**Vortex mixer with speed control: product brief**

**Who needs it and why**
- Laboratory staff mix single capped tubes many times a day. They want to press a tube in, see a vortex and lift it out, with one hand and in gloves.

**What it does**
- Swirls the foot of a hand-held tube without spinning it between the fingers.
- Takes conical and round-bottomed tubes of 0.5 to 50 ml, 8 to 30 mm across. A full 50 ml tube weighs about 70 g.
- Runs in two ways: only while a tube is pressed in, or continuously.

**Targets**
- Orbit: 4 to 5 mm across, as users' protocols assume.
- Speed: set by hand from standstill to at least 2,500 rpm.
- Touch start: under 15 N and within 3 mm with the tube upright. Under 20 N with the push 20° off vertical, in any direction, at the middle of the tube's seat.
- A tube's own weight must not start it.
- A 30 N press must do no harm.
- It must not creep across the bench at any speed.

**Size and mass**
- At most 170 mm wide, 180 mm deep and 140 mm high.
- At most 3 kg, lifted by its sides.

**Power**
- Our 24 V, 1 A DC mains adapter. Barrel plug 5.5 x 2.1 mm, centre positive, 10 mm deep.

**Environment**
- Drips and spills from above: IP42.
- Wiped with water or 70% ethanol.
- The part that holds the tube comes off by hand for washing, with under 40 N.

**Volume**
- 8,000 a year.

**Design reasoning**

## What a pressed tube does to the machine

I set the top speed at 3,000 rpm, which is 50 orbits a second, and the orbit at 4.5 mm, so the throw is 2.25 mm. Three loads follow.

- **Push.** 5 to 15 N in normal use, 30 N at worst, sometimes 20° off vertical.
- **Orbiting mass.** Cup, carrier, bearings and eccentric come to roughly 52 g: 0.052 × 0.00225 × 314² = 12 N, turning with the shaft.
- **The tube itself.** If a third of a 70 g tube follows the cup, it adds 0.023 × 0.00225 × 314² = 5 N.

## Choices that fix the layout

| Question | Taken | Alternative | Why it loses |
|---|---|---|---|
| Orbit without spin | Carrier on bearings, held by an elastic tether | Cup fixed to the eccentric | It turns at motor speed and rubs the tube |
| | | Guide pin in a slot | It slides 4.5 mm 50 times a second, and needs play |
| Touch start | Whole drive swings on a leaf spring | Drive slides on upright guides | See below |
| Motor place | Upright, under the cup | Beside it, with a belt | A second shaft and a belt; the direct stack is only 126 mm high |
| Weight | Zinc base | The same base in aluminium | The mixer falls to about 1.6 kg and can creep |

On guides 20 mm long, a push F at 20° has a side part of 0.34F. Acting 40 mm above their middle, it loads the two ends with 0.34F × (50 + 30) / 20 = 1.36F together. At a friction of 0.2 that costs 0.27F on the way down and again on release, so the switch opens only when the push has fallen to 0.67 / 1.21 = 55% of what closed it. A leaf spring has nothing that slides.

## An orbit that doesn't turn the tube

The eccentric sits on the 5 mm motor shaft. Its 6 mm pin carries two 696 bearings, and the carrier is pressed over their outer rings. The load turns with the pin, so the outer rings are tight and the inner ones slide on.

A TPU link ties the carrier's arm, 26 mm long, to the motor plate. The cup then rocks by atan(2.25 / 26) = 5° each way instead of spinning. I accept that rocking.

The counterweight lies opposite the pin, 1.5 mm under the carrier, to keep the couple small. One M4 set screw clamps counterweight, eccentric and shaft flat together.

## Starting under a light push

The leaf's hinge line is 43 mm in front of the motor axis. Two coil springs under the plate push up with 5.5 N each, against a drive of 540 g:

- Holding moment: 2 × 5.5 × 43 − 5.3 × 43 = 245 N mm. With the cup at its farthest from the hinge, 45 mm, it starts to move at 5.4 N.
- The switch trips after 1.9° of tilt, up to 1.5 mm at the cup. The springs add 50 N mm, the leaf about 70 and the switch's lever 0.5 N × 82 mm = 41, so the push is 406 / 41 = 10 N with the cup at its nearest to the hinge.
- With the push slanting 20° towards the front, the lever falls to 41 cos 20° − 37 sin 20° = 26 mm, and 16 N is needed.

At 2.2° the plate's tail lands on a rubber buffer, which takes the rest of a 30 N press. The striker screw is set on each unit to trip the switch 0.4 mm before that. The lever has another 0.4 mm left while the rubber gives.

## Staying put on the bench

The counterweight leaves about 2 N of unbalance (an estimate), and the tube brings 5 N. The liquid doesn't keep step with the orbit, so I let the two add up: some 7 N tries to slide the mixer. At 2.7 kg and a friction of 0.5 the feet hold 13 N. At 1.6 kg they would hold under 8 N, with almost nothing in hand. The zinc base therefore brings about 1.9 kg, with eight cross ribs for weight. A finger recess in each side serves for lifting.

## Keeping a spill outside

The cup's skirt, about 63 mm across, overhangs the 43 mm opening. Under it a silicone boot joins housing and carrier, and its rim stands 2.5 mm up as a dam. Fully pressed, the skirt's rear edge still clears the housing by about 1 mm. The housing laps a lip on the base. A polyester film covers the key's window and closes round the lamp.

## Controls and current

The rocker, mode key, lamp and speed knob sit on a front panel that leans back 16°. The board hangs behind it on the potentiometer's nut and two screws. Its program, not written yet, is to pulse a brushed 24 V motor, read the motor's back-EMF between pulses to hold the speed, and end any pulse at 1 A.

## Pieces at 8,000 a year

| Piece | Material | Process | What it asks of the shape |
|---|---|---|---|
| Base | Zinc | Die casting, drilled, tapped, powder coated | Draft, cored posts |
| Housing | ASA | Injection moulding, one slide, drilled | Panel holes flared for a level slide |
| Knob | ABS | Injection moulding | Hollow dome |
| Cup | TPE | Moulded over its core | Hollow skirt |
| Cup core | PP-GF30 | Injection moulding | Notches that key the cup |
| Carrier | PBT-GF30 | Injection moulding, two slides, bored | One seat for both bearings |
| Link | TPU | Injection moulding | Draft |
| Boot | Silicone | Liquid silicone moulding | A groove that strips off the core |
| Eccentric | 11SMnPb30 | Turned, bored off centre, pin ground | Relief at the shoulder |
| Counterweight | Sintered steel | Pressed, sintered, tapped | One thickness |
| Motor plate | S235, zinc plated | Stamped, drilled, tapped | Punched holes well inside the edge |
| Hinge spring | Stainless 301 | Stamped, polished | Rounded corners |
| Hinge clamps | DX51D | Stamped, tumbled | No burr on the leaf |
| Return springs | Spring steel | Coiled | Closed ends |
| Buffers | NBR | Die cut | Flat rings |
| Overlay | PET film | Die cut, engraved | Ticks only where it is glued down |
| Control board | FR4 | Etched and soldered | Support near the key |

Bought: motor, bearings, circlip, rocker switch, microswitch, potentiometer, key switch, lamp, DC socket, feet, screws, nuts and a washer.

## Order of assembly

1. Screw the microswitch to the base; add the lower buffer and the return springs.
2. Fit motor, hinge spring, striker and link to the motor plate.
3. Press the bearings into the carrier by their outer rings. Add eccentric, circlip and counterweight, and set this head on the shaft.
4. Lower the drive, clamp the hinge and fit the upper buffer. Set the striker with the cup's post pressed down.
5. Fit board, overlay, rocker, knob and socket to the housing. Plug in the drive, close the housing and drive four screws from below.
6. Add feet, boot and cup.

## Check against the brief

- **Orbit 4 to 5 mm:** met, 4.5 mm.
- **No spinning:** met; the cup rocks 5° each way.
- **Tubes of 8 to 30 mm:** to be tested; the dish is 28 mm across.
- **Two ways of running:** to be tested, once the board's program is written.
- **2,500 rpm:** to be tested with a 50 ml tube, and so is the control up from standstill. The motor runs at 3,400 rpm unloaded.
- **Touch start, upright:** met by calculation, 10 N of 15 N and about 1.5 mm of 3 mm.
- **Touch start, 20° off:** met by calculation, 16 N of 20 N in the worst direction.
- **No start from a tube's weight:** met, 5.4 N against 0.7 N.
- **30 N press:** to be tested, for how far the buffer gives.
- **No creeping:** to be tested.
- **Size:** met, about 151 × 164 × 126 mm over knob and cup, within 170 × 180 × 140 mm.
- **Mass and lifting:** met, 2.7 kg of 3 kg, with a recess in each side.
- **Adapter:** the socket suits the plug: 5.5 x 2.1 mm, 10 mm deep, centre positive. The mixer is rated 15 W of the 24 W available, but its starting current isn't shown to stay within 1 A; that needs the board's program, then a test.
- **IP42:** to be tested. The rocker is a plain one without a seal; if it lets drips in, a sealed one must replace it.
- **Wiping with ethanol:** to be tested on the plastics and the film's edge.
- **Cup removal:** to be tested; I estimate just under 30 N.

Weak spots that I accept, except the rattle and the knob's ribs:

- The striker needs setting on every unit.
- The couple left at 3,000 rpm, an estimated 170 N mm, uses much of the 245 N mm that holds the drive on its stop. A heavy tube can add 5 N × 37 mm = 185 N mm, so in continuous running, held lightly, it may make the drive rattle between its buffers; to be tested. This stays open, as 170 + 185 = 355 N mm is more than the springs hold. Before release a second counterweight, below the motor and on the pin's side, must bring the couple under 60 N mm, with the first made heavier to match. That takes a motor with a shaft at both ends. Stronger springs alone would raise the slanted start to (406 + 110) / 26 = 20 N, right at its limit.
- The boot is held only by stretch and squeeze.
- The knob's two ribs are alike, so the knob alone doesn't show which one points. One of them must get a mark.

design.py (build123d, millimetres) builds the pieces and their assembly, and ends with product, the parts list, where each made piece names the folder of its shop programs. Its other words: bodies: what moves as one, the first standing still; joins: how the copies of a body hold; joints: a tree, each at 0 in the pose drawn; after: joints that move first; holds_by: the pair that keeps a setting, or hand, or load; stops: copies that meet at the end of a range; loops: pins that close a linkage; followers: pushed along until they touch; springs: their two ends; order: each copy with the way it comes from, and how far; show: about six seconds of the product at work; comes_out: pulls right out; along: threaded on before the wire is fixed; flexes: a piece that bends as the hinge; pushed: stays until it is moved on; bends: pressed aside as the other moves; carries: the load of its use; yearly: how many are made in a year; spec: the ratings, loads, sizes and flows of such a product; harnesses: wires and cables with their ends, holds and runs, cut to length. Part 1 of 2:

FILE: design.py
"""Benchtop vortex mixer: touch or continuous running, 4.5 mm orbit, 0 to 3000 rpm."""

import functools
import math

from build123d import *


# Outer form: base and housing share its arcs, each given by three points (across, height)
BOTTOM, SEAM, TOP = 7, 25.5, 107
SIDE_ARC = (75.5, BOTTOM), (69, 60), (61.5, TOP)
FRONT_ARC = (-80, BOTTOM), (-70, 60), (-54, TOP)
REAR_ARC = (80, BOTTOM), (72, 60), (55.5, TOP)
BROW_R, EDGE_R = 19, 2.5
DRAFT, ROOT_R = 1, 0.8  # for moulds and dies
LAP_H, LAP_WALL, LAP_PLAY = 2, 1.3, 0.4  # the housing laps a lip of the base
SEAM_GAP = 0.3  # so that the housing's screws clamp it on the posts

# Base
GRIP_HALF, GRIP_TOP_HALF, GRIP_TOP = 40.5, 34, 21  # finger recess in each side
GRIP_X = 44  # where it ends
FLOOR, BASE_WALL = 5, 4.5
TRAY, TRAY_Y = (139, 148), 0.5  # the open top
RIB, RIB_YS = 4, (-67, -58.5, -50, -26, -17, 48, 61.5, 69)  # ribs for weight
FOOT_D, FOOT_H, FOOT_PITCH = 20, 8, (108, 120)
POST_PITCH, POST_TOP, POST_D, POST_BORE, POST_CAP = (105, 48), 88, 14, 8, 4  # the housing's screw posts
HINGE_PILLAR_BORE, HINGE_CAP = 6.5, 12  # two pillars for the drive's hinge
SPRING_PILLAR_D, SPRING_SPIGOT_D, SPRING_SPIGOT_H = 13, 6, 10  # two for its springs
STOP_SPIGOT_D, PILLAR_WALL = 10, 2.5  # one for its stops
WEB_Y, WEB_L, WEB_T, WEB_TOP = 48, 28, 3.5, 67  # the touch switch's web

# Housing
WALL, PANEL_WALL = 2.5, 2.1
PANEL_LEAN = 16
PANEL = Pos(0, -66, 65.5) * Rot(90 - PANEL_LEAN, 0, 0)  # floor of the front recess, at the mode key
FIELD, FIELD_PITCH, FIELD_Y, FIELD_DEPTH = (14, 16.5), 16, -31.5, 0.3  # two shallow fields on top
OPENING_D, BOOT_D, BOOT_LIP, BOOT_DAM = 43, 47, 1, 2.5  # the boot lies in the top, under the cup, and its rim dams spills
BOSS_D, PILOT_D = 7, 2.8  # for tapping screws 3.5
GUSSET_W, GUSSET_WALL, BOARD_PILOT_D = 4.4, 1.5, 1.7  # for tapping screws 2.2
SOCKET_ALONG, SOCKET_X, SOCKET_HOLE = 0.35, -35, 12.2  # for an M12 DC socket 5.5 x 2.1 in the rear wall

# Front panel, from the mode key
OVERLAY_T = 0.25
OVERLAY_SIDE = (64.5, -34), (61, -5), (56.5, 24.5)
OVERLAY_SAG, OVERLAY_LOW_R, OVERLAY_HIGH_R = 2, 4, 1.5
ROCKER_AT, DIAL_AT, LAMP_AT = (-39, 0), (39, 0), (0, 10.5)
ROCKER_RIM, ROCKER_CUT = (15, 21), (13, 19.4)  # snap-in rocker 21 x 15 and its panel cut-out
LAMP_D = 4
OVERLAY_CUT, OVERLAY_DIAL_D, LAMP_HOLE = (15.4, 21.4, 1), 17, 4.2  # clear of rocker, nut and lamp
KEY_WINDOW, KEY_WINDOW_Y = (24, 15), -1  # the mode key is the plain film, which flexes over it
BUSH_HOLE, LAND = 7.3, 0.5  # the potentiometer's bush is M7 x 0.75
V_ANGLE, TICK_W, TICK_FROM, TICK_TO = 120, 0.5, 11, 14.2
TICKS = 0, 31, 50, 68, 96, 133, 170, 207, 244, 300  # degrees clockwise from the bottom
KNOB_SWEEP, KNOB_SET = TICKS[-1], TICKS[-2]
KNOB_R, KNOB_H, KNOB_WALL, KNOB_LIFT = 11.5, 16, 2, 2
KNOB_RIB_R, KNOB_RIB_PATH = 2.3, ((9.7, -1), (9.3, 6), (3, 12.8))
KNOB_HUB_R, KNOB_HUB_Z, KNOB_BORE, POT_SHAFT_L = 4.4, 4.8, 5.8, 15

# Inside the rocker switch, from the panel's face
ROCKER_PIVOT, ROCKER_TILT, ROCKER_R, ROCKER_SKIRT, STEM_D, STEM_L = 1, 10, 8.3, 2, 4.2, 8
PLUNGER_D, PLUNGER_L, PLUNGER_TIP_R, PLUNGER_TRAVEL = 2.5, 4.5, 0.6, 0.6
ROCKER_SPRING_WIRE, ROCKER_SPRING_D = 0.35, 2.4
BLADE_W, BLADE_L, BLADE_T, BLADE_Z, BLADE_TILT, EAR_GAP, EAR_H = 4.8, 15, 0.4, -9, 10, 6.1, 3.4
TAB_W, TAB_T, TAB_PITCH, TAB_END, CHAMBER_FLOOR = 4.8, 0.8, 7, -20, -11  # push-on tabs 4.8 x 0.8

# Control board
BOARD, BOARD_MID, BOARD_R, BOARD_T, BOARD_GAP = (76, 42), (17, 0), 2, 1.6, 10.2
POT_H = 10  # it sits on a pad, so that the key's button stays 0.3 clear of the overlay
BOARD_SCREWS, BOARD_HOLE = ((-16.5, -8.5), (16.5, -8.5)), 2.5  # low enough for a driver through the housing's open bottom

# Drive, from the axis of the motor
MOTOR_Y, MOTOR_FACE, THROW = 14, 77, 2.25
MOTOR_D, MOTOR_L, MOTOR_BOSS, MOTOR_PITCH, SHAFT_D, SHAFT_L, SHAFT_FLAT = 42, 50, 17.5, 29, 5, 15, 2
PLATE_T, PLATE_HALF, PLATE_WAIST, PLATE_TAIL, PIVOT_THREAD = 4, 36, 8, (22, 46), 3
HINGE_Y, HINGE_X, HINGE_FREE, HINGE_ARM, HINGE_T = -43, 28, 8, 12, 0.35  # the plate swings on the two arms of a leaf spring
CLAMP_W, CLAMP_T, CLAMP_HOLE = 10, 1.5, 4.3
SPRING_X, SPRING_WIRE, SPRING_D, SPRING_COILS, SPRING_L, SPRING_FREE = 29.5, 0.6, 8, 8, 14, 27.5
STOP_Y, STOP_HOLE, STOP_GAP, BUFFER_BORE, BUFFER_D, BUFFER_T = 33, 12.5, 3.2, 9.7, 17, 2  # its tail moves between two rubber buffers
STRIKER, STRIKER_X = (14.5, 39), 6.5  # the setting screw in the plate, and along the switch's lever
SWITCH_PITCH, SWITCH_T, SWITCH_Z = 9.5, 6.4, 62  # subminiature microswitch: holes, thickness, height of the holes
SWITCH_SET = 8.7  # its lever above the holes, with the cup pressed: free at 11.2, trips at 9.1, may go to 8.3
HUB_LIFT, HUB_D, HUB_H = 6, 14, 11
HUB_FIT_D, PIN_D, HUB_CHAMFER, SCREW_PASS = 13.95, 5.995, 0.4, 4.2  # the pin is ground to g5: its load turns with it, so the bearings slide on
SET_SCREW_L = 12  # M4, in the counterweight and as the striker
SHOULDER_D, SHOULDER_H, PIN_END, GROOVE_D, GROOVE_W, END_PLAY = 8.5, 1, 1.5, 5.7, 0.8, 0.1  # groove to DIN 471
WEIGHT_R, WEIGHT_ANGLE, WEIGHT_T, WEIGHT_RING_R, WEIGHT_Z = 17.5, 150, 8, 11, 2.5  # close under the carrier, for a small couple
BEARING_BORE, BEARING_D, BEARING_W, ABUTMENT_D, ABUTMENT_H = 6, 15, 5, 13.4, 1.5  # ball bearing 696
SEAT_D, CORED_SEAT_D = 14.95, 14.3  # one seat for both bearings, bored in one pass
CARRIER_D, CARRIER_H, CARRIER_FLAT, BARREL_D, BARREL_H, ARM_L, ARM_T = 20, 18.5, 9.2, 21.6, 10, 26, 2.5
SNAP_R, SNAP_DOWN, GROOVE_R = 9.5, 5, 1.25  # round groove in the post, for the cup's bead
COLLAR_D, COLLAR_H = 24.5, 5  # at the top of the barrel, grooved for the boot's bead
BOOT_T, BOOT_BEAD_AT, BOOT_SAG = 0.6, (12.8, -4), 3.3  # its bead as fitted: radius, and height from the housing's top
BOOT_STRETCH, BOOT_GRIP = 1.7, 0.7  # a side: the bead is stretched onto the carrier, and the rim squeezed into the housing
BOOT_FLANGE = 2  # thickness of the rim's flange under the housing's top
LINK_L, LINK_H, LINK_WEB, LINK_EYE, LINK_PIN, LINK_BORE, LINK_PIN_L, PIVOT_L = 28, 6, 2.5, 8, 4, 3.8, 10, 10

# Cup, from the top of the carrier's post
CUP_SKIRT_R, CUP_TOP_R, CUP_LOW, CUP_HIGH, CUP_EDGE_R = 33, 20.5, -2.5, 12.5, 1.5
BOWL_R, BOWL_FLOOR_R, BOWL_DEPTH = 14, 10, 8
CUP_HUB_R, CUP_SOCKET_L, CUP_GRIP, BEAD_R = 13.5, 8, 0.25, 0.9
CORE_R, CORE_T = 12.5, 2

# Places that follow from the sizes
FLOOR_TOP = BOTTOM + FLOOR
POST_X, POST_Y = POST_PITCH[0] / 2, POST_PITCH[1] / 2
PLATE_TOP = MOTOR_FACE + PLATE_T
SPRING_SEAT, STOP_SEAT, STOP_TOP = MOTOR_FACE - SPRING_L, MOTOR_FACE - STOP_GAP - BUFFER_T, PLATE_TOP + BUFFER_T
TILT = math.degrees(math.atan(STOP_GAP / (STOP_Y + BUFFER_D / 2 - HINGE_Y)))
STRIKER_TIP = SWITCH_Z + SWITCH_SET + (STRIKER[1] - HINGE_Y) * math.tan(math.radians(TILT))
CLAMP_YS = [HINGE_Y + side * (HINGE_FREE + CLAMP_W) / 2 for side in (-1, 1)]  # on the pillars, on the plate
HINGE_PILLARS = [(x, MOTOR_Y + CLAMP_YS[0]) for x in (-HINGE_X, HINGE_X)]
SPRINGS = (-SPRING_X, 0), (SPRING_X, 0)
HUB_Z, HUB_BORE_L, SET_SCREW_Z = MOTOR_FACE + HUB_LIFT, SHAFT_L - HUB_LIFT, WEIGHT_Z + WEIGHT_T / 2
PIN_Y = MOTOR_Y + THROW
PIN_FROM = HUB_H + SHOULDER_H
GROOVE_FROM = PIN_FROM + 2 * BEARING_W + END_PLAY
PIN_TO = GROOVE_FROM + GROOVE_W + PIN_END
CARRIER_Z = HUB_Z + PIN_FROM
CUP_Z = CARRIER_Z + CARRIER_H
PIVOT = LINK_L, THROW - ARM_L
MOTOR_SCREWS = (-MOTOR_PITCH / 2, 0), (MOTOR_PITCH / 2, 0)
DRIVE = Pos(0, MOTOR_Y, MOTOR_FACE)
HINGE = DRIVE * Pos(0, HINGE_Y, PLATE_T)
STOP = Pos(0, MOTOR_Y + STOP_Y)
BOARD_TOP = PANEL * Pos(0, 0, -PANEL_WALL - BOARD_GAP)
ROCKER = PANEL * Pos(*ROCKER_AT)
ROCKER_ON = ROCKER * Pos(0, 0, ROCKER_PIVOT) * Rot(-ROCKER_TILT, 0, 0)
ROCKER_STOP = ROCKER_PIVOT - ROCKER_R * math.sin(math.asin(ROCKER_SKIRT / ROCKER_R) + math.radians(ROCKER_TILT))
BLADE = ROCKER * Pos(0, 0, BLADE_Z) * Rot(BLADE_TILT, 0, 0)
BLADE_FACE = (ROCKER_PIVOT - BLADE_Z) * math.cos(math.radians(BLADE_TILT)) - BLADE_T  # from the rocker's pivot
ROCKER_SPRING_L = (BLADE_FACE - PLUNGER_TIP_R) / math.cos(math.radians(ROCKER_TILT + BLADE_TILT)) + PLUNGER_TIP_R - PLUNGER_L
PLUNGER = ROCKER_ON * Pos(0, 0, -ROCKER_SPRING_L)
KNOB_SEAT = POT_H + POT_SHAFT_L - BOARD_GAP - PANEL_WALL - KNOB_LIFT
KNOB_TURN = Rot(0, 0, -90 - KNOB_SET)
SWITCH = Pos(STRIKER[0] + STRIKER_X, WEB_Y + WEB_T / 2, WEB_TOP) * Rot(0, 0, 180) * Rot(90 - DRAFT, 0, 0) * Pos(0, SWITCH_Z - WEB_TOP)
SWITCH_HOLES = [SWITCH * Pos(x, 0) for x in (-SWITCH_PITCH / 2, SWITCH_PITCH / 2)]
REAR = Edge.make_three_point_arc(*[(SOCKET_X, y, z) for y, z in REAR_ARC])
LEADS = DRIVE * Rot(0, 90, 0) * Rot(55, 0, 0) * Pos(MOTOR_L - 8, 0, MOTOR_D / 2)  # where the motor's wires leave it
SOCKET = Plane(REAR @ SOCKET_ALONG, (1, 0, 0), (REAR % SOCKET_ALONG).cross(Vector(1, 0, 0))).location
UP, DOWN = (Align.CENTER, Align.CENTER, Align.MIN), (Align.CENTER, Align.CENTER, Align.MAX)


def at(place, x=0, y=0, z=0):
    return [round(v, 3) for v in (place * Pos(x, y, z)).position]


def way(place, x=0, y=0, z=1):
    return [round(v, 5) for v in (place * Pos(x, y, z)).position - place.position]


def taper(d, low, high, angle=DRAFT):
    """A round post or core, d across at its top, that widens downward by its draft."""
    return Pos(0, 0, low) * Solid.make_cone(d / 2 + (high - low) * math.tan(math.radians(angle)), d / 2, high - low)


@functools.cache
def form(inset=0):
    """The solid outer form of base and housing, or the same set in by a wall."""
    with BuildPart() as body:
        with BuildSketch(Plane.YZ) as profile:
            with BuildLine():
                ThreePointArc(*FRONT_ARC)
                ThreePointArc(*REAR_ARC)
                Line(FRONT_ARC[0], REAR_ARC[0])
                Line(FRONT_ARC[2], REAR_ARC[2])
            make_face()
            fillet(profile.vertices().group_by(Axis.Y)[-1], BROW_R)
            if inset:
                offset(amount=-inset)
        extrude(amount=100, both=True)
        with BuildSketch(Plane.XZ):
            with BuildLine():
                ThreePointArc(*SIDE_ARC)
                Polyline(SIDE_ARC[2], (SIDE_ARC[2][0], TOP + 5), (0, TOP + 5))
                Polyline(SIDE_ARC[0], (SIDE_ARC[0][0], 0), (0, 0))
                mirror(about=Plane.YZ)
            make_face()
            if inset:
                offset(amount=-inset)
        extrude(amount=100, both=True, mode=Mode.INTERSECT)
    return body.part


def band(inset, low, high):
    """The form between two heights, with its corners rounded."""
    with BuildPart() as body:
        add(form(inset))
        split(bisect_by=Plane.XY.offset(low))
        split(bisect_by=Plane.XY.offset(high), keep=Keep.BOTTOM)
        fillet([e for e in body.edges() if low + 0.1 < e.center().Z < high - 0.1], EDGE_R - inset)
    return body.part


def grips(grow=0):
    """Both finger recesses, or the same grown by a wall."""
    with BuildPart() as recess:
        for z, x, half in (BOTTOM, GRIP_X, GRIP_HALF), (GRIP_TOP + grow, GRIP_X + 1.5, GRIP_TOP_HALF - grow / 3):
            with BuildSketch(Plane.XY.offset(z)), Locations((x - grow, 0)):
                Rectangle(50, 2 * (half + grow), align=(Align.MIN, Align.CENTER))
        loft()
        mirror(about=Plane.YZ)
    return recess.part


def pillar(d, seat, spigot_d, top):
    return taper(d, FLOOR_TOP - 1, seat) + taper(spigot_d, seat, top)


def pillar_core(d, seat):
    return taper(d - 2 * PILLAR_WALL, BOTTOM, seat - PILLAR_WALL)


BASE_THREADS = [  # mouth, diameter, pitch, length
    *[(Pos(*place, PLATE_TOP), 4, 0.7, HINGE_CAP) for place in HINGE_PILLARS],
    (STOP * Pos(0, 0, STOP_TOP), 5, 0.8, STOP_TOP - STOP_SEAT + PILLAR_WALL),
    *[(place, 2, 0.4, WEB_T + 0.2) for place in SWITCH_HOLES]]


def make_base(tapped=True):
    with BuildPart(mode=Mode.PRIVATE) as tray:
        with BuildSketch(Plane.XY.offset(SEAM + LAP_H)), Locations((0, TRAY_Y)):
            RectangleRounded(*TRAY, 2)
        extrude(amount=FLOOR_TOP - SEAM - LAP_H, taper=1.5)
        add(grips(BASE_WALL), mode=Mode.SUBTRACT)
        with BuildSketch(Plane.YZ), Locations(*[(y, FLOOR_TOP) for y in RIB_YS]):
            Trapezoid(RIB + 0.7, SEAM - FLOOR_TOP, 88.5, align=(Align.CENTER, Align.MIN))
        extrude(amount=100, both=True, mode=Mode.SUBTRACT)
        fillet([e for e in tray.edges() if e.center().Z < SEAM + 0.1], ROOT_R)
    with BuildPart() as base:
        add(form())
        split(bisect_by=Plane.XY.offset(SEAM - SEAM_GAP), keep=Keep.BOTTOM)
        add(grips(), mode=Mode.SUBTRACT)
        fillet([e for e in base.edges() if e.center().Z < SEAM - 1], EDGE_R)
        add(band(LAP_WALL + LAP_PLAY, SEAM - SEAM_GAP, SEAM + LAP_H))
        add(tray.part, mode=Mode.SUBTRACT)
        with Locations((0, 0, FOOT_H)), GridLocations(*FOOT_PITCH, 2, 2):
            add(taper(FOOT_D + 0.4, -2, 0, 5), mode=Mode.SUBTRACT)
        with GridLocations(*POST_PITCH, 2, 2):  # hollow posts: the housing is screwed from below
            add(taper(POST_D, SEAM - 1, POST_TOP))
            add(taper(POST_BORE, BOTTOM, POST_TOP - POST_CAP), mode=Mode.SUBTRACT)
            add(taper(4.3, POST_TOP - POST_CAP, POST_TOP, 2), mode=Mode.SUBTRACT)
        with BuildSketch(Plane.XY.offset(PLATE_TOP)), Locations(*HINGE_PILLARS):
            RectangleRounded(HINGE_ARM, CLAMP_W, 1)
        extrude(amount=FLOOR_TOP - 1 - PLATE_TOP, taper=-DRAFT)
        with Locations(*HINGE_PILLARS):
            add(taper(HINGE_PILLAR_BORE, BOTTOM, PLATE_TOP - HINGE_CAP), mode=Mode.SUBTRACT)
        with BuildSketch(Plane.XY.offset(WEB_TOP)), Locations((STOP_SPIGOT_D / 2, WEB_Y)):
            RectangleRounded(WEB_L, WEB_T, 1, align=(Align.MIN, Align.CENTER))
        extrude(amount=FLOOR_TOP - 1 - WEB_TOP, taper=-DRAFT)
        with Locations((0, MOTOR_Y)), Locations(*SPRINGS):
            add(pillar(SPRING_PILLAR_D, SPRING_SEAT, SPRING_SPIGOT_D, SPRING_SEAT + SPRING_SPIGOT_H))
            add(pillar_core(SPRING_PILLAR_D, SPRING_SEAT), mode=Mode.SUBTRACT)
        with Locations(STOP):
            add(pillar(BUFFER_D, STOP_SEAT, STOP_SPIGOT_D, STOP_TOP))
            add(pillar_core(BUFFER_D, STOP_SEAT), mode=Mode.SUBTRACT)
        floors = base.faces().filter_by(Plane.XY).filter_by_position(Axis.Z, FLOOR_TOP - 0.1, SEAM + 0.1)
        fillet([e for floor in floors for wire in floor.inner_wires() if wire.length < 100 for e in wire.edges()], ROOT_R)
        if tapped:
            for place, d, _, length in BASE_THREADS:
                with Locations(place):
                    Hole(d / 2, length + 0.5)
    return base.part


def overlay_outline():
    right, left = OVERLAY_SIDE, [(-x, y) for x, y in OVERLAY_SIDE]
    with BuildSketch() as outline:
        with BuildLine():
            ThreePointArc(*right)
            ThreePointArc(*left)
            SagittaArc(right[0], left[0], OVERLAY_SAG)
            Line(right[2], left[2])
        make_face()
        fillet(outline.vertices().group_by(Axis.Y)[0], OVERLAY_LOW_R)
        fillet(outline.vertices().group_by(Axis.Y)[-1], OVERLAY_HIGH_R)
    return outline.sketch


def panel_recess():
    """The bevelled recess that the overlay lies in."""
    with BuildPart() as recess:
        with BuildSketch(Plane(PANEL)):
            add(overlay_outline())
            offset(amount=0.3)
        extrude(amount=3, taper=-40)
    return recess.part


def gusset(place):
    """A boss for the board, which runs straight up into the leaning panel, so that it leaves the mould."""
    seat = BOARD_TOP * Pos(*place)
    x, y, z = at(seat, y=GUSSET_W / 2)
    with BuildPart() as boss:
        with BuildSketch(Plane.XY.offset(z - GUSSET_W)), Locations((x, y)):
            Rectangle(GUSSET_W, 2 * BOARD_GAP, align=(Align.CENTER, Align.MAX))
        extrude(amount=TOP - z, taper=-0.6)
        split(bisect_by=Plane(seat))
        split(bisect_by=Plane(seat).offset(BOARD_GAP + 0.5), keep=Keep.BOTTOM)
        split(bisect_by=Plane(seat * Pos(0, -GUSSET_W / 2) * Rot(-90, 0, 0)))
    return boss.part


def gusset_core(place):
    """The front slide hollows it from under the overlay."""
    x, y, z = at(BOARD_TOP * Pos(*place), y=GUSSET_W / 2)
    with BuildPart() as core:
        with BuildSketch(Plane.XZ.offset(GUSSET_WALL - y)), Locations((x, z + 16.5)):
            SlotOverall(26, GUSSET_W - 2 * GUSSET_WALL, rotation=90)
        extrude(amount=BOARD_GAP + 1, taper=-DRAFT)
    return core.part


def make_housing(drilled=True):
    with BuildPart(mode=Mode.PRIVATE) as room:
        add(form(WALL))
        fillet([e for side in (0, -1) for e in room.faces().sort_by(Axis.X)[side].edges() if e.center().Z > SEAM], 1)
        split(bisect_by=Plane(PANEL).offset(-PANEL_WALL), keep=Keep.BOTTOM)
    with BuildPart() as housing:
        add(form())
        split(bisect_by=Plane.XY.offset(SEAM))
        fillet([e for side in (0, -1) for e in housing.faces().sort_by(Axis.X)[side].edges() if e.center().Z > SEAM + 1], EDGE_R)
        add(room.part, mode=Mode.SUBTRACT)
        add(band(LAP_WALL, SEAM - 1, SEAM + LAP_H + LAP_PLAY), mode=Mode.SUBTRACT)
        with BuildSketch(Plane.XY.offset(TOP)), Locations((0, FIELD_Y)), GridLocations(FIELD_PITCH, 0, 2, 1):
            RectangleRounded(*FIELD, 0.5)
        extrude(amount=-FIELD_DEPTH, taper=10, mode=Mode.SUBTRACT)
        with BuildSketch(Plane.XY.offset(POST_TOP)), GridLocations(*POST_PITCH, 2, 2):
            Circle(BOSS_D / 2)
            Circle(PILOT_D / 2, mode=Mode.SUBTRACT)
        extrude(amount=TOP - WALL - POST_TOP, taper=-DRAFT / 2)
        ceiling = housing.faces().filter_by(Plane.XY).filter_by_position(Axis.Z, TOP - WALL - 0.1, TOP - WALL + 0.1).sort_by(SortBy.AREA)[-1]
        fillet([e for wire in ceiling.inner_wires() for e in wire.edges()], ROOT_R)
        with Locations((0, MOTOR_Y, TOP)):
            CounterBoreHole(OPENING_D / 2, BOOT_D / 2, BOOT_LIP, WALL)
        add(panel_recess(), mode=Mode.SUBTRACT)
        with BuildSketch(Plane(PANEL).offset(LAND - PANEL_WALL)) as holes:  # flared by the panel's lean, for a level slide
            with Locations((0, KEY_WINDOW_Y)):
                SlotOverall(*KEY_WINDOW)
            with Locations(LAMP_AT):
                Circle(LAMP_HOLE / 2)
            with Locations(DIAL_AT):
                Circle(BUSH_HOLE / 2)
        extrude(amount=PANEL_WALL - LAND, taper=-PANEL_LEAN - DRAFT, mode=Mode.SUBTRACT)
        extrude(holes.sketch, -LAND, mode=Mode.SUBTRACT)
        with BuildSketch(Plane(ROCKER).offset(LAND - PANEL_WALL)) as cut_out:
            Rectangle(*ROCKER_CUT)
        extrude(amount=PANEL_WALL, both=True, mode=Mode.SUBTRACT)
        extrude(cut_out.sketch, PANEL_WALL, dir=(0, -1, 0), mode=Mode.SUBTRACT)
        with Locations(BOARD_TOP * Pos(*DIAL_AT, POT_H)):
            Cone(7, 8, BOARD_GAP - POT_H, align=UP)
            Cone(BUSH_HOLE / 2 + 0.3, BUSH_HOLE / 2, BOARD_GAP - POT_H, align=UP, mode=Mode.SUBTRACT)
        for place in BOARD_SCREWS:
            add(gusset(place))
            add(gusset_core(place), mode=Mode.SUBTRACT)
        if drilled:
            with Locations(SOCKET):
                Hole(SOCKET_HOLE / 2, 2 * WALL)
            with Locations(PANEL), Locations(*BOARD_SCREWS):
                Hole(BOARD_PILOT_D / 2, PANEL_WALL + BOARD_GAP)
    return housing.part


def make_overlay():
    with BuildPart() as overlay:
        with BuildSketch():
            add(overlay_outline())
            with Locations(ROCKER_AT):
                RectangleRounded(*OVERLAY_CUT, mode=Mode.SUBTRACT)
            with Locations(DIAL_AT):
                Circle(OVERLAY_DIAL_D / 2, mode=Mode.SUBTRACT)
            with Locations(LAMP_AT):
                Circle(LAMP_D / 2, mode=Mode.SUBTRACT)  # closes round the lamp
        extrude(amount=OVERLAY_T)
        with BuildSketch(Plane.XY.offset(OVERLAY_T)):
            with Locations(DIAL_AT), Locations(*[Rot(0, 0, -90 - a) * Pos((TICK_FROM + TICK_TO) / 2, 0) for a in TICKS]):
                SlotCenterToCenter(TICK_TO - TICK_FROM, TICK_W)
        extrude(amount=-TICK_W / 4, taper=V_ANGLE / 2, mode=Mode.SUBTRACT)
    return overlay.part


def dome(inset=0):
    """The knob's body: the top of an ellipsoid, whose equator lies 1 below its rim."""
    r, h = KNOB_R - inset, KNOB_H + 1 - inset
    with BuildPart() as body:
        with BuildSketch(Plane.XZ):
            with Locations((0, -1)):
                Ellipse(r, h)
            Rectangle(r, h, align=Align.MIN, mode=Mode.INTERSECT)
        revolve(axis=Axis.Z)
    return body.part


def make_knob():
    with BuildPart() as knob:
        with BuildLine(Plane.XZ) as ridge:  # the pointer rib and its twin, which sink into the dome
            ThreePointArc(*KNOB_RIB_PATH)
        with BuildSketch(Plane(ridge.line @ 0, z_dir=ridge.line % 0)):
            Circle(KNOB_RIB_R)
        sweep(path=ridge.line)
        mirror(about=Plane.YZ)
        split(bisect_by=Plane.XY)
        add(dome())
        add(dome(KNOB_WALL), mode=Mode.SUBTRACT)
        with BuildSketch(Plane.XY.offset(KNOB_HUB_Z)):
            Circle(KNOB_HUB_R)
        extrude(amount=KNOB_H - KNOB_WALL - KNOB_HUB_Z, taper=-DRAFT)
        with BuildSketch(Plane.XY.offset(KNOB_HUB_Z)):  # the 6 mm split shaft springs into it, and its 18 teeth bite
            Circle(KNOB_BORE / 2)
        extrude(amount=KNOB_SEAT - KNOB_HUB_Z, mode=Mode.SUBTRACT)
        with BuildSketch(Plane.XY.offset(KNOB_SEAT)):  # cored out above the shaft's end
            Circle(KNOB_BORE / 2 - 0.7)
        extrude(amount=KNOB_H - KNOB_WALL - KNOB_SEAT, taper=2, mode=Mode.SUBTRACT)
    return knob.part


def make_cup_core():
    with BuildPart() as core:
        with BuildSketch():
            Circle(CORE_R)
            with PolarLocations(CORE_R, 6):
                Circle(1.5, mode=Mode.SUBTRACT)  # notches that key the cup to it
        extrude(amount=CORE_T)
        with BuildSketch():  # spigot that centres in the carrier
            Circle(BEARING_D / 2)
            Circle(BEARING_D / 2 - 1.5, mode=Mode.SUBTRACT)
        extrude(amount=-3, taper=2)
    return core.part


def make_cup():
    floor = CUP_HIGH - BOWL_DEPTH
    corners = [  # r, z, rounding
        (0, floor, 0), (BOWL_FLOOR_R, floor, 5), (BOWL_R, CUP_HIGH, 2), (CUP_TOP_R, CUP_HIGH, CUP_EDGE_R), (CUP_SKIRT_R, CUP_LOW, CUP_EDGE_R),
        (CUP_SKIRT_R - 5, CUP_LOW, 1), (CUP_HUB_R + 4, CUP_HIGH - 3, 1), (CUP_HUB_R + 1.5, CUP_HIGH - 3, 1),
        (CUP_HUB_R + 0.7, CORE_T, 0),  # hollow underside
        (CUP_HUB_R - 0.3, -CUP_SOCKET_L, 0.5), (0, -CUP_SOCKET_L, 0)]
    with BuildPart() as cup:
        with BuildSketch(Plane.XZ):
            add(rounded(corners))
        revolve(axis=Axis.Z)
        with BuildSketch():
            Circle(CARRIER_D / 2 - CUP_GRIP)
            with Locations((CARRIER_FLAT - CUP_GRIP, 0)):
                Rectangle(3, CARRIER_D, align=(Align.MIN, Align.CENTER), mode=Mode.SUBTRACT)
        extrude(amount=-CUP_SOCKET_L, taper=-DRAFT / 2, mode=Mode.SUBTRACT)
        chamfer(cup.faces().sort_by(Axis.Z)[0].inner_wires()[0].edges(), 0.8)
        with Locations((0, 0, -SNAP_DOWN)):  # bead that snaps into the post's groove
            Torus(SNAP_R + BEAD_R - 0.1, BEAD_R)
        add(make_cup_core(), mode=Mode.SUBTRACT)
    return cup.part


def rounded(corners):
    """A polygon from rows of x, y and corner radius."""
    with BuildSketch() as shape:
        with BuildLine():
            Polyline(*[c[:2] for c in corners], close=True)
        make_face()
        for x, y, r in corners:
            if r:
                fillet(shape.vertices().sort_by_distance((x, y))[0], r)
    return shape.sketch


def make_carrier(bored=True):
    with BuildPart() as carrier:
        add(taper(BARREL_D, 0, BARREL_H))
        add(taper(COLLAR_D, BARREL_H - COLLAR_H, BARREL_H))
        add(taper(CARRIER_D, BARREL_H, CARRIER_H, 0.6))
        with BuildSketch(Plane.XY.offset(CARRIER_H)), Locations((CARRIER_FLAT, 0)):
            Rectangle(3, CARRIER_D, align=(Align.MIN, Align.CENTER))
        extrude(amount=BARREL_H - CARRIER_H, taper=0.6, mode=Mode.SUBTRACT)
        chamfer(carrier.faces().sort_by(Axis.Z)[-1].edges(), 0.5)
        with BuildSketch():
            SlotCenterPoint((0, -ARM_L / 2), (0, -ARM_L), LINK_EYE + 2)
        extrude(amount=ARM_T, taper=DRAFT)
        with Locations((0, -ARM_L)):
            add(taper(LINK_PIN + 0.2, -LINK_PIN_L, 0, -0.6))
        chamfer(carrier.faces().sort_by(Axis.Z)[0].edges(), 0.5)
        fillet(carrier.faces().filter_by(Plane.XY).sort_by(Axis.Z)[1].inner_wires()[0].edges(), ROOT_R)
        for r, z in (SNAP_R + GROOVE_R, CARRIER_H - SNAP_DOWN), (BOOT_BEAD_AT[0], TOP + BOOT_BEAD_AT[1] - CARRIER_Z):  # for the beads of cup and boot
            with Locations((0, 0, z)):
                Torus(r, GROOVE_R, mode=Mode.SUBTRACT)
        Cylinder(ABUTMENT_D / 2, CARRIER_H, align=UP, mode=Mode.SUBTRACT)
        add(taper(CORED_SEAT_D, 0, 2 * BEARING_W, 0.6), mode=Mode.SUBTRACT)
        Cone(SEAT_D / 2 + 0.3, SEAT_D / 2 - 0.3, 1.2, align=UP, mode=Mode.SUBTRACT)
        if bored:
            Cylinder(SEAT_D / 2, 2 * BEARING_W, align=UP, mode=Mode.SUBTRACT)  # two bearings 696, face to face
        with BuildSketch(Plane.XY.offset(2 * BEARING_W + ABUTMENT_H)):
            Circle(BEARING_D / 2 + 0.05)
        extrude(amount=CARRIER_H, taper=-DRAFT / 2, mode=Mode.SUBTRACT)
    return carrier.part


def boot_fold():
    """The middle line of the boot's fold, from bead to rim."""
    with BuildLine() as fold:
        SagittaArc((BOOT_BEAD_AT[0] - BOOT_STRETCH, BOOT_BEAD_AT[1]), (OPENING_D / 2 + BOOT_GRIP - 1, -WALL - BOOT_LIP / 2), -BOOT_SAG)
    return fold.edge()


def make_boot():
    """As moulded, from the housing's top; the carrier draws its bead one throw aside."""
    inside, root, lip = [r + BOOT_GRIP for r in (OPENING_D / 2 - 1.7, OPENING_D / 2, BOOT_D / 2)]
    with BuildPart() as boot:
        with BuildSketch(Plane.XZ):
            Polygon((inside, BOOT_DAM), (inside, -WALL - BOOT_FLANGE), (lip - 0.5, -WALL - BOOT_FLANGE), (lip, -WALL), (root, -WALL), (root, -BOOT_LIP),
                    (lip, -BOOT_LIP), (lip, 0), (inside + BOOT_T, BOOT_DAM), align=None)
            SlotArc(boot_fold(), BOOT_T)
            with Locations(BOOT_BEAD_AT), Locations((-BOOT_STRETCH, 0)):  # it is stretched into the carrier's groove
                Circle(GROOVE_R)
        revolve(axis=Axis.Z)
    return boot.part


def make_link():
    """An elastic tether: its eyes grip the pivot and the carrier's pin without play, and its web bends between them."""
    with BuildPart() as link:
        with BuildSketch() as outline:
            with Locations((0, 0), (-LINK_L, 0)):
                Circle(LINK_EYE / 2)
            Rectangle(LINK_L, LINK_WEB, align=(Align.MAX, Align.CENTER))
            fillet([v for v in outline.vertices() if abs(v.Y) > 1], 3)
        extrude(amount=LINK_H, taper=DRAFT)
        with BuildSketch():
            Circle(LINK_EYE / 2)
        extrude(amount=LINK_H - PIVOT_L, taper=DRAFT)
        with Locations((0, 0), (-LINK_L, 0)):
            Hole(LINK_BORE / 2)
    return link.part


def make_eccentric():
    """About the axis of its pin; the motor's shaft enters one throw toward -y."""
    with BuildPart() as hub:
        Cylinder(HUB_FIT_D / 2, HUB_H, align=UP)
        chamfer(hub.edges().filter_by(GeomType.CIRCLE), HUB_CHAMFER)
        Cylinder(SHOULDER_D / 2, PIN_FROM, align=UP)
        Cylinder(PIN_D / 2, PIN_TO, align=UP)
        chamfer(hub.edges().group_by(Axis.Z)[-1], HUB_CHAMFER)
        for z in PIN_FROM, GROOVE_FROM:  # relief for the grinding wheel; circlip DIN 471, 6 x 0.7
            add(ring(GROOVE_D, SHOULDER_D, GROOVE_W, z), mode=Mode.SUBTRACT)
        with Locations((0, -THROW)):
            Cylinder(SHAFT_D / 2, HUB_BORE_L - 0.5, align=UP, mode=Mode.SUBTRACT)
            Cylinder(SHAFT_D / 2 - 0.1, HUB_BORE_L, align=UP, mode=Mode.SUBTRACT)  # the shaft's chamfered end bears on the flat floor
        with Locations(Pos(0, -THROW, SET_SCREW_Z) * Rot(-90, 0, 0)):
            Cylinder(SCREW_PASS / 2, HUB_D, align=UP, mode=Mode.SUBTRACT)  # the set screw passes, and keys the counterweight
    return hub.part


def weight_outline():
    with BuildSketch() as outline:
        with BuildLine():
            rim = CenterArc((0, -THROW), WEIGHT_R, -90 - WEIGHT_ANGLE / 2, WEIGHT_ANGLE)
            Polyline(rim @ 1, (0, -THROW), rim @ 0)
        make_face()
        Circle(WEIGHT_RING_R)
        fillet([v for v in outline.vertices() if v.Y < -THROW], 2)
    return outline.sketch


def make_counterweight():
    with BuildPart() as weight:
        extrude(weight_outline(), WEIGHT_T)
        Hole(HUB_D / 2)
        with Locations(Pos(0, 0, WEIGHT_T / 2) * Rot(-90, 0, 0)):
            Cylinder(2, WEIGHT_R, align=UP, mode=Mode.SUBTRACT)  # M4: the set screw clamps weight, eccentric and shaft together
    return weight.part


PLATE_SIDE = (PLATE_HALF, HINGE_Y + HINGE_FREE / 2, 2), (PLATE_HALF, PLATE_WAIST, 8), (*PLATE_TAIL, 6)  # x, y, corner radius
PLATE_OUTLINE = *PLATE_SIDE, *[(-x, y, r) for x, y, r in PLATE_SIDE[::-1]]
PLATE_HOLES = [((0, 0), MOTOR_BOSS + 0.2), ((0, STOP_Y), STOP_HOLE), *[(place, 4.5) for place in MOTOR_SCREWS]]
PLATE_THREADS = [(PIVOT, PIVOT_THREAD, 0.5), (STRIKER, 4, 0.7), *[((x, CLAMP_YS[1]), 4, 0.7) for x in (-HINGE_X, HINGE_X)]]


def make_motor_plate():
    with BuildPart() as plate:
        extrude(rounded(PLATE_OUTLINE), PLATE_T, dir=(0, 0, 1))
        for place, d, *_ in PLATE_HOLES + PLATE_THREADS:
            with Locations(place):
                Hole(d / 2)
    return plate.part


HINGE_SIZE, HINGE_WINDOW = (2 * HINGE_X + HINGE_ARM, HINGE_FREE + 2 * CLAMP_W, 2), (2 * HINGE_X - HINGE_ARM, HINGE_FREE + 2, 2)
CLAMP_SIZE = HINGE_SIZE[0], CLAMP_W, 1


def make_hinge_spring():
    with BuildPart() as leaf:
        with BuildSketch():
            RectangleRounded(*HINGE_SIZE)
            RectangleRounded(*HINGE_WINDOW, mode=Mode.SUBTRACT)
            with GridLocations(2 * HINGE_X, HINGE_FREE + CLAMP_W, 2, 2):
                Circle(CLAMP_HOLE / 2, mode=Mode.SUBTRACT)
        extrude(amount=HINGE_T)
    return leaf.part


def make_hinge_clamp():
    with BuildPart() as clamp:
        with BuildSketch():
            RectangleRounded(*CLAMP_SIZE)
            with GridLocations(2 * HINGE_X, 0, 2, 1):
                Circle(CLAMP_HOLE / 2, mode=Mode.SUBTRACT)
        extrude(amount=CLAMP_T)
    return clamp.part


def make_buffer():
    return ring(BUFFER_BORE, BUFFER_D, BUFFER_T)


def make_spring():
    return ring(SPRING_D - 2 * SPRING_WIRE, SPRING_D, SPRING_L)


# Leads of the key switch, lamp and potentiometer: place from the part's middle, and hole
KEY_PINS = [((x, y), 1.3) for x in (-6.25, 6.25) for y in (-2.5, 2.5)]
LAMP_PINS = [((x, 0), 0.9) for x in (-1.27, 1.27)]
POT_PINS = [((x, -7.5), 1.1) for x in (-2.5, 0, 2.5)]
POT_LUGS, POT_SLOT = ((-4.8, 0), (4.8, 0)), (2.2, 1.3)


def make_control_board():
    with BuildPart() as board:
        with BuildSketch(), Locations(BOARD_MID):
            RectangleRounded(*BOARD, BOARD_R)
        extrude(amount=BOARD_T)
        with Locations(*BOARD_SCREWS):
            Hole(BOARD_HOLE / 2)
        for middle, pins in ((0, 0), KEY_PINS), (LAMP_AT, LAMP_PINS), (DIAL_AT, POT_PINS):
            for at, d in pins:
                with Locations(middle), Locations(at):
                    Hole(d / 2)
        with BuildSketch(), Locations(DIAL_AT), Locations(*POT_LUGS):
            SlotOverall(*POT_SLOT, rotation=90)
        extrude(amount=BOARD_T, mode=Mode.SUBTRACT)
    return board.part




def ring(bore, d, h, z=0, hexagon=False):
    with BuildPart() as part:
        with BuildSketch(Plane.XY.offset(z)):
            RegularPolygon(d / 2, 6, major_radius=False) if hexagon else Circle(d / 2)
            Circle(bore / 2, mode=Mode.SUBTRACT)
        extrude(amount=h)
    return part.part


def leads(pins):
    with BuildPart() as part:
        for at, d in pins:
            with Locations((*at, -3.5)):
                Cylinder(d / 2 - 0.15, 5, align=UP)
    return part.part


def make_pan_screw(d, length, head_d, head_h):
    with BuildPart() as screw:
        Cylinder(head_d / 2, head_h, align=UP)
        fillet(screw.edges().group_by(Axis.Z)[-1], head_h / 2)
        Cylinder(d / 2, length, align=DOWN)
        with Locations((0, 0, head_h)), PolarLocations(0, 2, angular_range=180):
            Box(d, d / 5, head_h, mode=Mode.SUBTRACT)
    return screw.part


def make_button_screw(d, length):
    with BuildPart() as screw:
        Cylinder(0.95 * d, 0.55 * d, align=UP)
        fillet(screw.edges().group_by(Axis.Z)[-1], 0.47 * d)
        Cylinder(d / 2, length, align=DOWN)
        with BuildSketch(Plane.XY.offset(0.55 * d)):
            RegularPolygon(0.3 * d, 6, major_radius=False)
        extrude(amount=-d / 3, mode=Mode.SUBTRACT)
    return screw.part


def make_set_screw():
    with BuildPart() as screw:
        Cylinder(2, SET_SCREW_L, align=DOWN)
        chamfer(screw.edges().group_by(Axis.Z)[0], 0.5)
        with BuildSketch():
            RegularPolygon(1, 6, major_radius=False)
        extrude(amount=-3, mode=Mode.SUBTRACT)
    return screw.part


def make_shoulder_screw(d, length, thread, thread_l, head_d, head_h):
    with BuildPart() as screw:
        Cylinder(thread / 2, thread_l, align=DOWN)
        Cylinder(d / 2, length, align=UP)
        with Locations((0, 0, length)):
            Cylinder(head_d / 2, head_h, align=UP)
        with BuildSketch(Plane.XY.offset(length + head_h)):
            RegularPolygon(d / 4, 6, major_radius=False)
        extrude(amount=-head_h / 2, mode=Mode.SUBTRACT)
    return screw.part


def make_bearing_inner():
    with BuildPart() as inner:
        add(ring(BEARING_BORE, 8.9, BEARING_W))
        chamfer(inner.edges().filter_by(GeomType.CIRCLE).group_by(SortBy.RADIUS)[0], 0.25)
    return inner.part


def make_bearing_outer():
    with BuildPart() as outer:
        add(ring(12.6, BEARING_D, BEARING_W))
        add(ring(9, 13, BEARING_W - 0.6, 0.3))  # balls and shields
    return outer.part


def make_circlip():
    with BuildPart() as clip:
        with BuildSketch():
            Circle(4)
            with Locations((0, -3.7)):
                RectangleRounded(6.3, 3.6, 1)
            Circle(GROOVE_D / 2, mode=Mode.SUBTRACT)
            Rectangle(1.5, 6, align=(Align.CENTER, Align.MAX), mode=Mode.SUBTRACT)
            with Locations((-1.95, -4), (1.95, -4)):
                Circle(0.6, mode=Mode.SUBTRACT)
        extrude(amount=0.7)
    return clip.part


def make_foot():
    with BuildPart() as foot:
        Cone(8.2, FOOT_D / 2, FOOT_H, align=DOWN)
        fillet(foot.edges().group_by(Axis.Z)[0], 2)
    return foot.part


def make_motor():
    with BuildPart() as motor:
        Cylinder(MOTOR_D / 2, MOTOR_L, align=DOWN)
        fillet(motor.edges().filter_by(GeomType.CIRCLE), 1)
        Cylinder(MOTOR_BOSS / 2, 4.5, align=UP)
        Cylinder(SHAFT_D / 2 + 0.02, 40, mode=Mode.SUBTRACT)
        with Locations((0, 0, -MOTOR_L)):
            Cylinder(7, 3, align=DOWN)  # rear bearing
        with Locations(*MOTOR_SCREWS):
            Hole(2, 6)  # M4
    return motor.part


def make_motor_shaft():
    with BuildPart() as shaft:
        with Locations((0, 0, SHAFT_L)):
            Cylinder(SHAFT_D / 2 - 0.01, SHAFT_L + 19.9, align=DOWN)
        chamfer(shaft.edges().sort_by(Axis.Z)[-1], 0.5)
        with Locations((0, SHAFT_FLAT + 1, SHAFT_L)):
            Box(SHAFT_D, 2, 8.5, align=DOWN, mode=Mode.SUBTRACT)
    return shaft.part


def make_touch_switch():
    with BuildPart() as case:
        with BuildSketch():
            with Locations((0, 2.2)):
                Rectangle(19.8, 10.2)
            with GridLocations(SWITCH_PITCH, 0, 2, 1):
                Circle(1.175, mode=Mode.SUBTRACT)
        extrude(amount=SWITCH_T)
        with Locations(*[(x, -6.1, SWITCH_T / 2) for x in (-8, 0.8, 8)]):
            Box(0.5, 6.4, 3.2)  # COM, NO, NC
        with Locations((-8.6, 7.6, SWITCH_T / 2)):
            Cylinder(0.65, 3.8, mode=Mode.SUBTRACT)
    return case.part


def make_touch_lever():
    with BuildPart() as lever:
        with Locations(Location((-8.6, 7.6, SWITCH_T / 2), (0, 0, 12.3))):
            Cylinder(0.6, 3.6)
            Box(16, 0.3, 3.6, align=(Align.MIN, Align.CENTER, Align.CENTER))
    return lever.part


def make_rocker_case():
    with BuildPart() as case:
        with BuildSketch():
            RectangleRounded(*ROCKER_RIM, 1)
        extrude(amount=2)
        chamfer(case.edges().group_by(Axis.Z)[-1], 0.5)
        Box(12.7, 18.9, 12.5, align=DOWN)
        with BuildSketch(Plane.YZ):  # snap wedges
            Polygon((9.4, -8), (10.15, -PANEL_WALL), (9.4, -PANEL_WALL), align=None)
            mirror(about=Plane.YZ)
        extrude(amount=2.9, both=True)
        with Locations((0, 0, ROCKER_STOP)):
            Box(11.3, 16.9, 8, align=UP, mode=Mode.SUBTRACT)  # the rocker's ends land on this well's floor
        with Locations((0, 0, CHAMBER_FLOOR)):
            Box(BLADE_W + 0.4, BLADE_L + 1, -CHAMBER_FLOOR, align=UP, mode=Mode.SUBTRACT)
        with Locations(Location((0, 0, ROCKER_PIVOT), (0, 90, 0))):
            Cylinder(0.65, 12.2, mode=Mode.SUBTRACT)
        with BuildSketch(Plane.YZ):  # the lower tab ends in the fixed contact, the middle one in the blade's edge; a rest for off
            with Locations((-TAB_PITCH, TAB_END), (0, TAB_END), (TAB_PITCH, CHAMBER_FLOOR)):
                Rectangle(TAB_T, BLADE_Z - TAB_END, align=(Align.CENTER, Align.MIN))
            with Locations((0, BLADE_Z)), Locations(Rot(0, 0, -BLADE_TILT), Rot(0, 0, BLADE_TILT)):
                Rectangle(2 * BLADE_L, BLADE_L, align=(Align.CENTER, Align.MIN), mode=Mode.SUBTRACT)
        extrude(amount=TAB_W / 2, both=True)
        with Locations((0, 0, BLADE_Z)), GridLocations(TAB_W - TAB_T, 0, 2, 1):
            Box(TAB_T, TAB_T, 2)  # horns in the blade's notches
    return case.part


def make_rocker():
    with BuildPart() as rocker:
        with BuildSketch(Plane.YZ):
            Circle(ROCKER_R)
            with Locations((0, -ROCKER_SKIRT)):
                Rectangle(20, 7, align=(Align.CENTER, Align.MIN), mode=Mode.INTERSECT)
            with Locations((0, 21.3)):
                Circle(20, mode=Mode.SUBTRACT)
        extrude(amount=5.5, both=True)
        Cylinder(0.6, 12.1, rotation=(0, 90, 0))
        Cylinder(STEM_D / 2, STEM_L, align=DOWN)
        Cylinder(PLUNGER_D / 2 + 0.05, STEM_L, align=DOWN, mode=Mode.SUBTRACT)  # for spring and plunger
    return rocker.part


def make_rocker_spring():
    return ring(ROCKER_SPRING_D - 2 * ROCKER_SPRING_WIRE, ROCKER_SPRING_D, ROCKER_SPRING_L)


def make_rocker_plunger():
    with BuildPart() as plunger:
        Cylinder(PLUNGER_TIP_R, PLUNGER_L - PLUNGER_TIP_R, align=DOWN)
        with Locations((0, 0, PLUNGER_TIP_R - PLUNGER_L)):
            Sphere(PLUNGER_TIP_R)
        Cylinder(PLUNGER_D / 2, PLUNGER_L - 2 * PLUNGER_TIP_R, align=DOWN)
    return plunger.part


def make_contact_blade():
    """A see-saw on the middle tab: it tips over as the plunger slides across that edge."""
    with BuildPart() as blade:
        with BuildSketch():
            Rectangle(BLADE_W, BLADE_L)
            with GridLocations(TAB_W - TAB_T, 0, 2, 1):
                Rectangle(TAB_T + 0.3, TAB_T + 0.3, mode=Mode.SUBTRACT)
        extrude(amount=BLADE_T)
        with GridLocations(0, EAR_GAP + BLADE_T, 1, 2):
            Box(BLADE_W / 2, BLADE_T, EAR_H, align=UP)  # by these ears the rocker's stem forces a sticking contact open
    return blade.part


def make_pot():
    with BuildPart() as pot:
        Box(9.5, 10.6, POT_H, align=UP)
        with Locations((0, -6, 2)):
            Box(8.5, 4.5, 1.6)
        add(leads(POT_PINS))
        with Locations(*POT_LUGS):
            Box(0.8, 1.8, 7)
        Cylinder(3.5, POT_H + 5, align=UP)  # bush M7 x 0.75
        with Locations((0, 0, 8)):
            Cylinder(3.05, 10, align=UP, mode=Mode.SUBTRACT)
            Cylinder(4.05, 1.2, align=UP, mode=Mode.SUBTRACT)
    return pot.part


def make_pot_shaft():
    with BuildPart() as shaft:
        with Locations((0, 0, 8.1)):
            Cylinder(3, POT_H + POT_SHAFT_L - 8.1, align=UP)
            Cylinder(4, 1, align=UP)  # wiper disc
        chamfer(shaft.edges().sort_by(Axis.Z)[-1], 0.5)
        with BuildSketch(Plane.XY.offset(POT_H + POT_SHAFT_L)):
            Rectangle(1, 7)
            with PolarLocations(3, 18, 10):
                Rectangle(0.5, 0.4)
        extrude(amount=-7, mode=Mode.SUBTRACT)
    return shaft.part


def make_key_switch():
    with BuildPart() as body:
        Box(12, 12, 3.5, align=UP)
        add(leads(KEY_PINS))
        with Locations((0, 0, 2.4)):
            Cylinder(3.5, 2, align=UP, mode=Mode.SUBTRACT)
    return body.part

def make_key_button():
    with BuildPart() as button:
        with Locations((0, 0, 12)):
            Cylinder(3.4, 9.3, align=DOWN)
        fillet(button.edges().group_by(Axis.Z)[-1], 1.5)
    return button.part


def make_lamp():
    with BuildPart() as lamp:
        Cylinder(LAMP_D / 2, 14, align=UP)  # with its spacer
        fillet(lamp.edges().group_by(Axis.Z)[-1], LAMP_D / 2 - 0.2)
        add(leads(LAMP_PINS))
    return lamp.part


def make_socket():
    with BuildPart() as socket:
        Cylinder(6.9, 2, align=UP)
        Cylinder(6, 14, align=DOWN)
        with Locations((0, 0, 2)):
            add(ring(2, 6.3, 10, -10), mode=Mode.SUBTRACT)  # for a barrel plug 5.5 x 2.1
        with Locations((0, -4, -14), (0, 0, -14), (0, 4, -14)):
            Box(2.2, 0.4, 4.5, align=DOWN)  # sleeve, centre pin, switch
    return socket.part


if __name__ == "__main__":
    foot, spring, buffer, clamp = make_foot(), make_spring(), make_buffer(), make_hinge_clamp()
    inner, outer, set_screw = make_bearing_inner(), make_bearing_outer(), make_set_screw()
    case_screw, switch_screw, board_screw = make_pan_screw(3.5, 16, 6.6, 2.9), make_pan_screw(2, 10, 4, 1.6), make_pan_screw(2.2, 9.5, 4.2, 1.8)
    motor_screw, hinge_screw = make_button_screw(4, 8), make_button_screw(4, 10)
    bearings = [Pos(0, PIN_Y, CARRIER_Z + z) for z in (0, BEARING_W)]
    clamps = [DRIVE * Pos(0, y, PLATE_T + HINGE_T) for y in CLAMP_YS]
    flip = Rot(180, 0, 0)
    assembly = Compound(children=[
        Location() * make_base(),  # Base-1
        *[Pos(0, 0, FOOT_H) * at * foot for at in GridLocations(*FOOT_PITCH, 2, 2)],  # Foot
        Location() * make_housing(),  # Housing-1
        *[Pos(0, 0, POST_TOP - POST_CAP) * at * flip * case_screw for at in GridLocations(*POST_PITCH, 2, 2)],  # Case screw
        PANEL * make_overlay(),  # Overlay-1
        PANEL * Pos(*DIAL_AT, KNOB_LIFT) * KNOB_TURN * make_knob(),  # Knob-1
        ROCKER * make_rocker_case(),  # Power switch-1
        ROCKER_ON * make_rocker(),  # Rocker-1
        PLUNGER * make_rocker_spring(),  # Rocker spring-1
        PLUNGER * make_rocker_plunger(),  # Rocker plunger-1
        BLADE * make_contact_blade(),  # Contact blade-1
        BOARD_TOP * Pos(0, 0, -BOARD_T) * make_control_board(),  # Control board-1
        BOARD_TOP * Pos(*DIAL_AT) * make_pot(),  # Potentiometer-1
        BOARD_TOP * Pos(*DIAL_AT) * KNOB_TURN * make_pot_shaft(),  # Potentiometer shaft-1
        PANEL * Pos(*DIAL_AT) * ring(7, 10, 2, hexagon=True),  # Potentiometer nut-1
        BOARD_TOP * make_key_switch(),  # Key switch-1
        BOARD_TOP * make_key_button(),  # Key button-1
        BOARD_TOP * Pos(*LAMP_AT) * make_lamp(),  # Lamp-1
        *[BOARD_TOP * Pos(*at, -BOARD_T) * flip * board_screw for at in BOARD_SCREWS],  # Board screw
        SOCKET * make_socket(),  # DC socket-1
        SOCKET * Pos(0, 0, -WALL - 0.1) * ring(12, 14, 4.3, -4.3, hexagon=True),  # Socket nut-1
        SWITCH * make_touch_switch(),  # Touch switch-1
        SWITCH * make_touch_lever(),  # Touch lever-1
        *[at * Pos(0, 0, SWITCH_T) * switch_screw for at in SWITCH_HOLES],  # Switch screw
        *[DRIVE * Pos(*at, -SPRING_L) * spring for at in SPRINGS],  # Spring
        *[STOP * Pos(0, 0, z) * buffer for z in (STOP_SEAT, PLATE_TOP)],  # Buffer
        STOP * Pos(0, 0, STOP_TOP) * ring(5.3, 15, 1),  # Stop washer-1
        STOP * Pos(0, 0, STOP_TOP + 1) * make_button_screw(5, 12),  # Stop screw-1
        HINGE * make_hinge_spring(),  # Hinge spring-1
        *[at * clamp for at in clamps],  # Hinge clamp
        *[at * Pos(x, 0, CLAMP_T) * hinge_screw for at in clamps for x in (-HINGE_X, HINGE_X)],  # Hinge screw
        Pos(0, MOTOR_Y) * Pos(*STRIKER, STRIKER_TIP + SET_SCREW_L) * set_screw,  # Striker screw-1
        DRIVE * Pos(*STRIKER, PLATE_T) * ring(4, 7, 3.2, hexagon=True),  # Striker nut-1
        DRIVE * make_motor_plate(),  # Motor plate-1
        DRIVE * make_motor(),  # Motor-1
        DRIVE * make_motor_shaft(),  # Motor shaft-1
        *[DRIVE * Pos(*at, PLATE_T) * motor_screw for at in MOTOR_SCREWS],  # Motor screw
        DRIVE * Pos(*PIVOT, PLATE_T + PIVOT_L - LINK_H) * make_link(),  # Link-1
        DRIVE * Pos(*PIVOT, PLATE_T) * make_shoulder_screw(LINK_PIN, PIVOT_L, PIVOT_THREAD, 7, 7, 3),  # Pivot screw-1
        DRIVE * Pos(*PIVOT) * flip * ring(PIVOT_THREAD, 5.5, 2.4, hexagon=True),  # Pivot nut-1
        Pos(0, PIN_Y, HUB_Z) * make_eccentric(),  # Eccentric-1
        Pos(0, PIN_Y, HUB_Z + WEIGHT_Z) * make_counterweight(),  # Counterweight-1
        Pos(0, MOTOR_Y + SHAFT_FLAT + SET_SCREW_L, HUB_Z + SET_SCREW_Z) * Rot(-90, 0, 0) * set_screw,  # Set screw-1
        *[at * inner for at in bearings],  # Bearing inner ring
        *[at * outer for at in bearings],  # Bearing outer ring
        Pos(0, PIN_Y, HUB_Z + GROOVE_FROM) * make_circlip(),  # Circlip-1
        Pos(0, PIN_Y, CARRIER_Z) * make_carrier(),  # Carrier-1
        Pos(0, MOTOR_Y, TOP) * make_boot(),  # Boot-1
        Pos(0, PIN_Y, CUP_Z) * make_cup_core(),  # Cup core-1
        Pos(0, PIN_Y, CUP_Z) * make_cup(),  # Cup-1
    ])


def copies(name, count):
    return [f"{name}-{n + 1}" for n in range(count)]


def thread(male, d, pitch, start, end):
    return {"male": male, "d": d, "pitch": pitch, "from": start, "to": end}


def made(folder, material, finish, **more):
    return {"folder": folder, "material": material, "finish": finish, **more}


def unit(name, material, finish, grams, **more):
    return {"bought": name, "material": material, "finish": finish, "grams": grams, **more}


MOTOR = "brushed DC motor 42 x 50, 24 V 12 W, 3400 rpm, ball bearings, 5 mm D shaft, suppressor at the brushes, two leads"
ROCKER_SWITCH = "snap-in rocker switch 21 x 15 with plain concave rocker, 1-pole, 6 A, tabs 4.8, 3 N, plunger on a coil spring of 2 N/mm, free length 7.8"
POT = "board potentiometer 9 mm, 10k linear, 300 degrees, bush M7 with nut, 6 mm splined shaft 15"
KEY = "tactile switch 12 x 12 x 12, through-hole, 1.6 N"
TOUCH = "lever microswitch 20 x 10 x 6.4, 5 A, 0.5 N, solder tags"
DC_SOCKET = "panel DC socket 5.5 x 2.1 with nut M12, 24 V 1 A, solder tags"
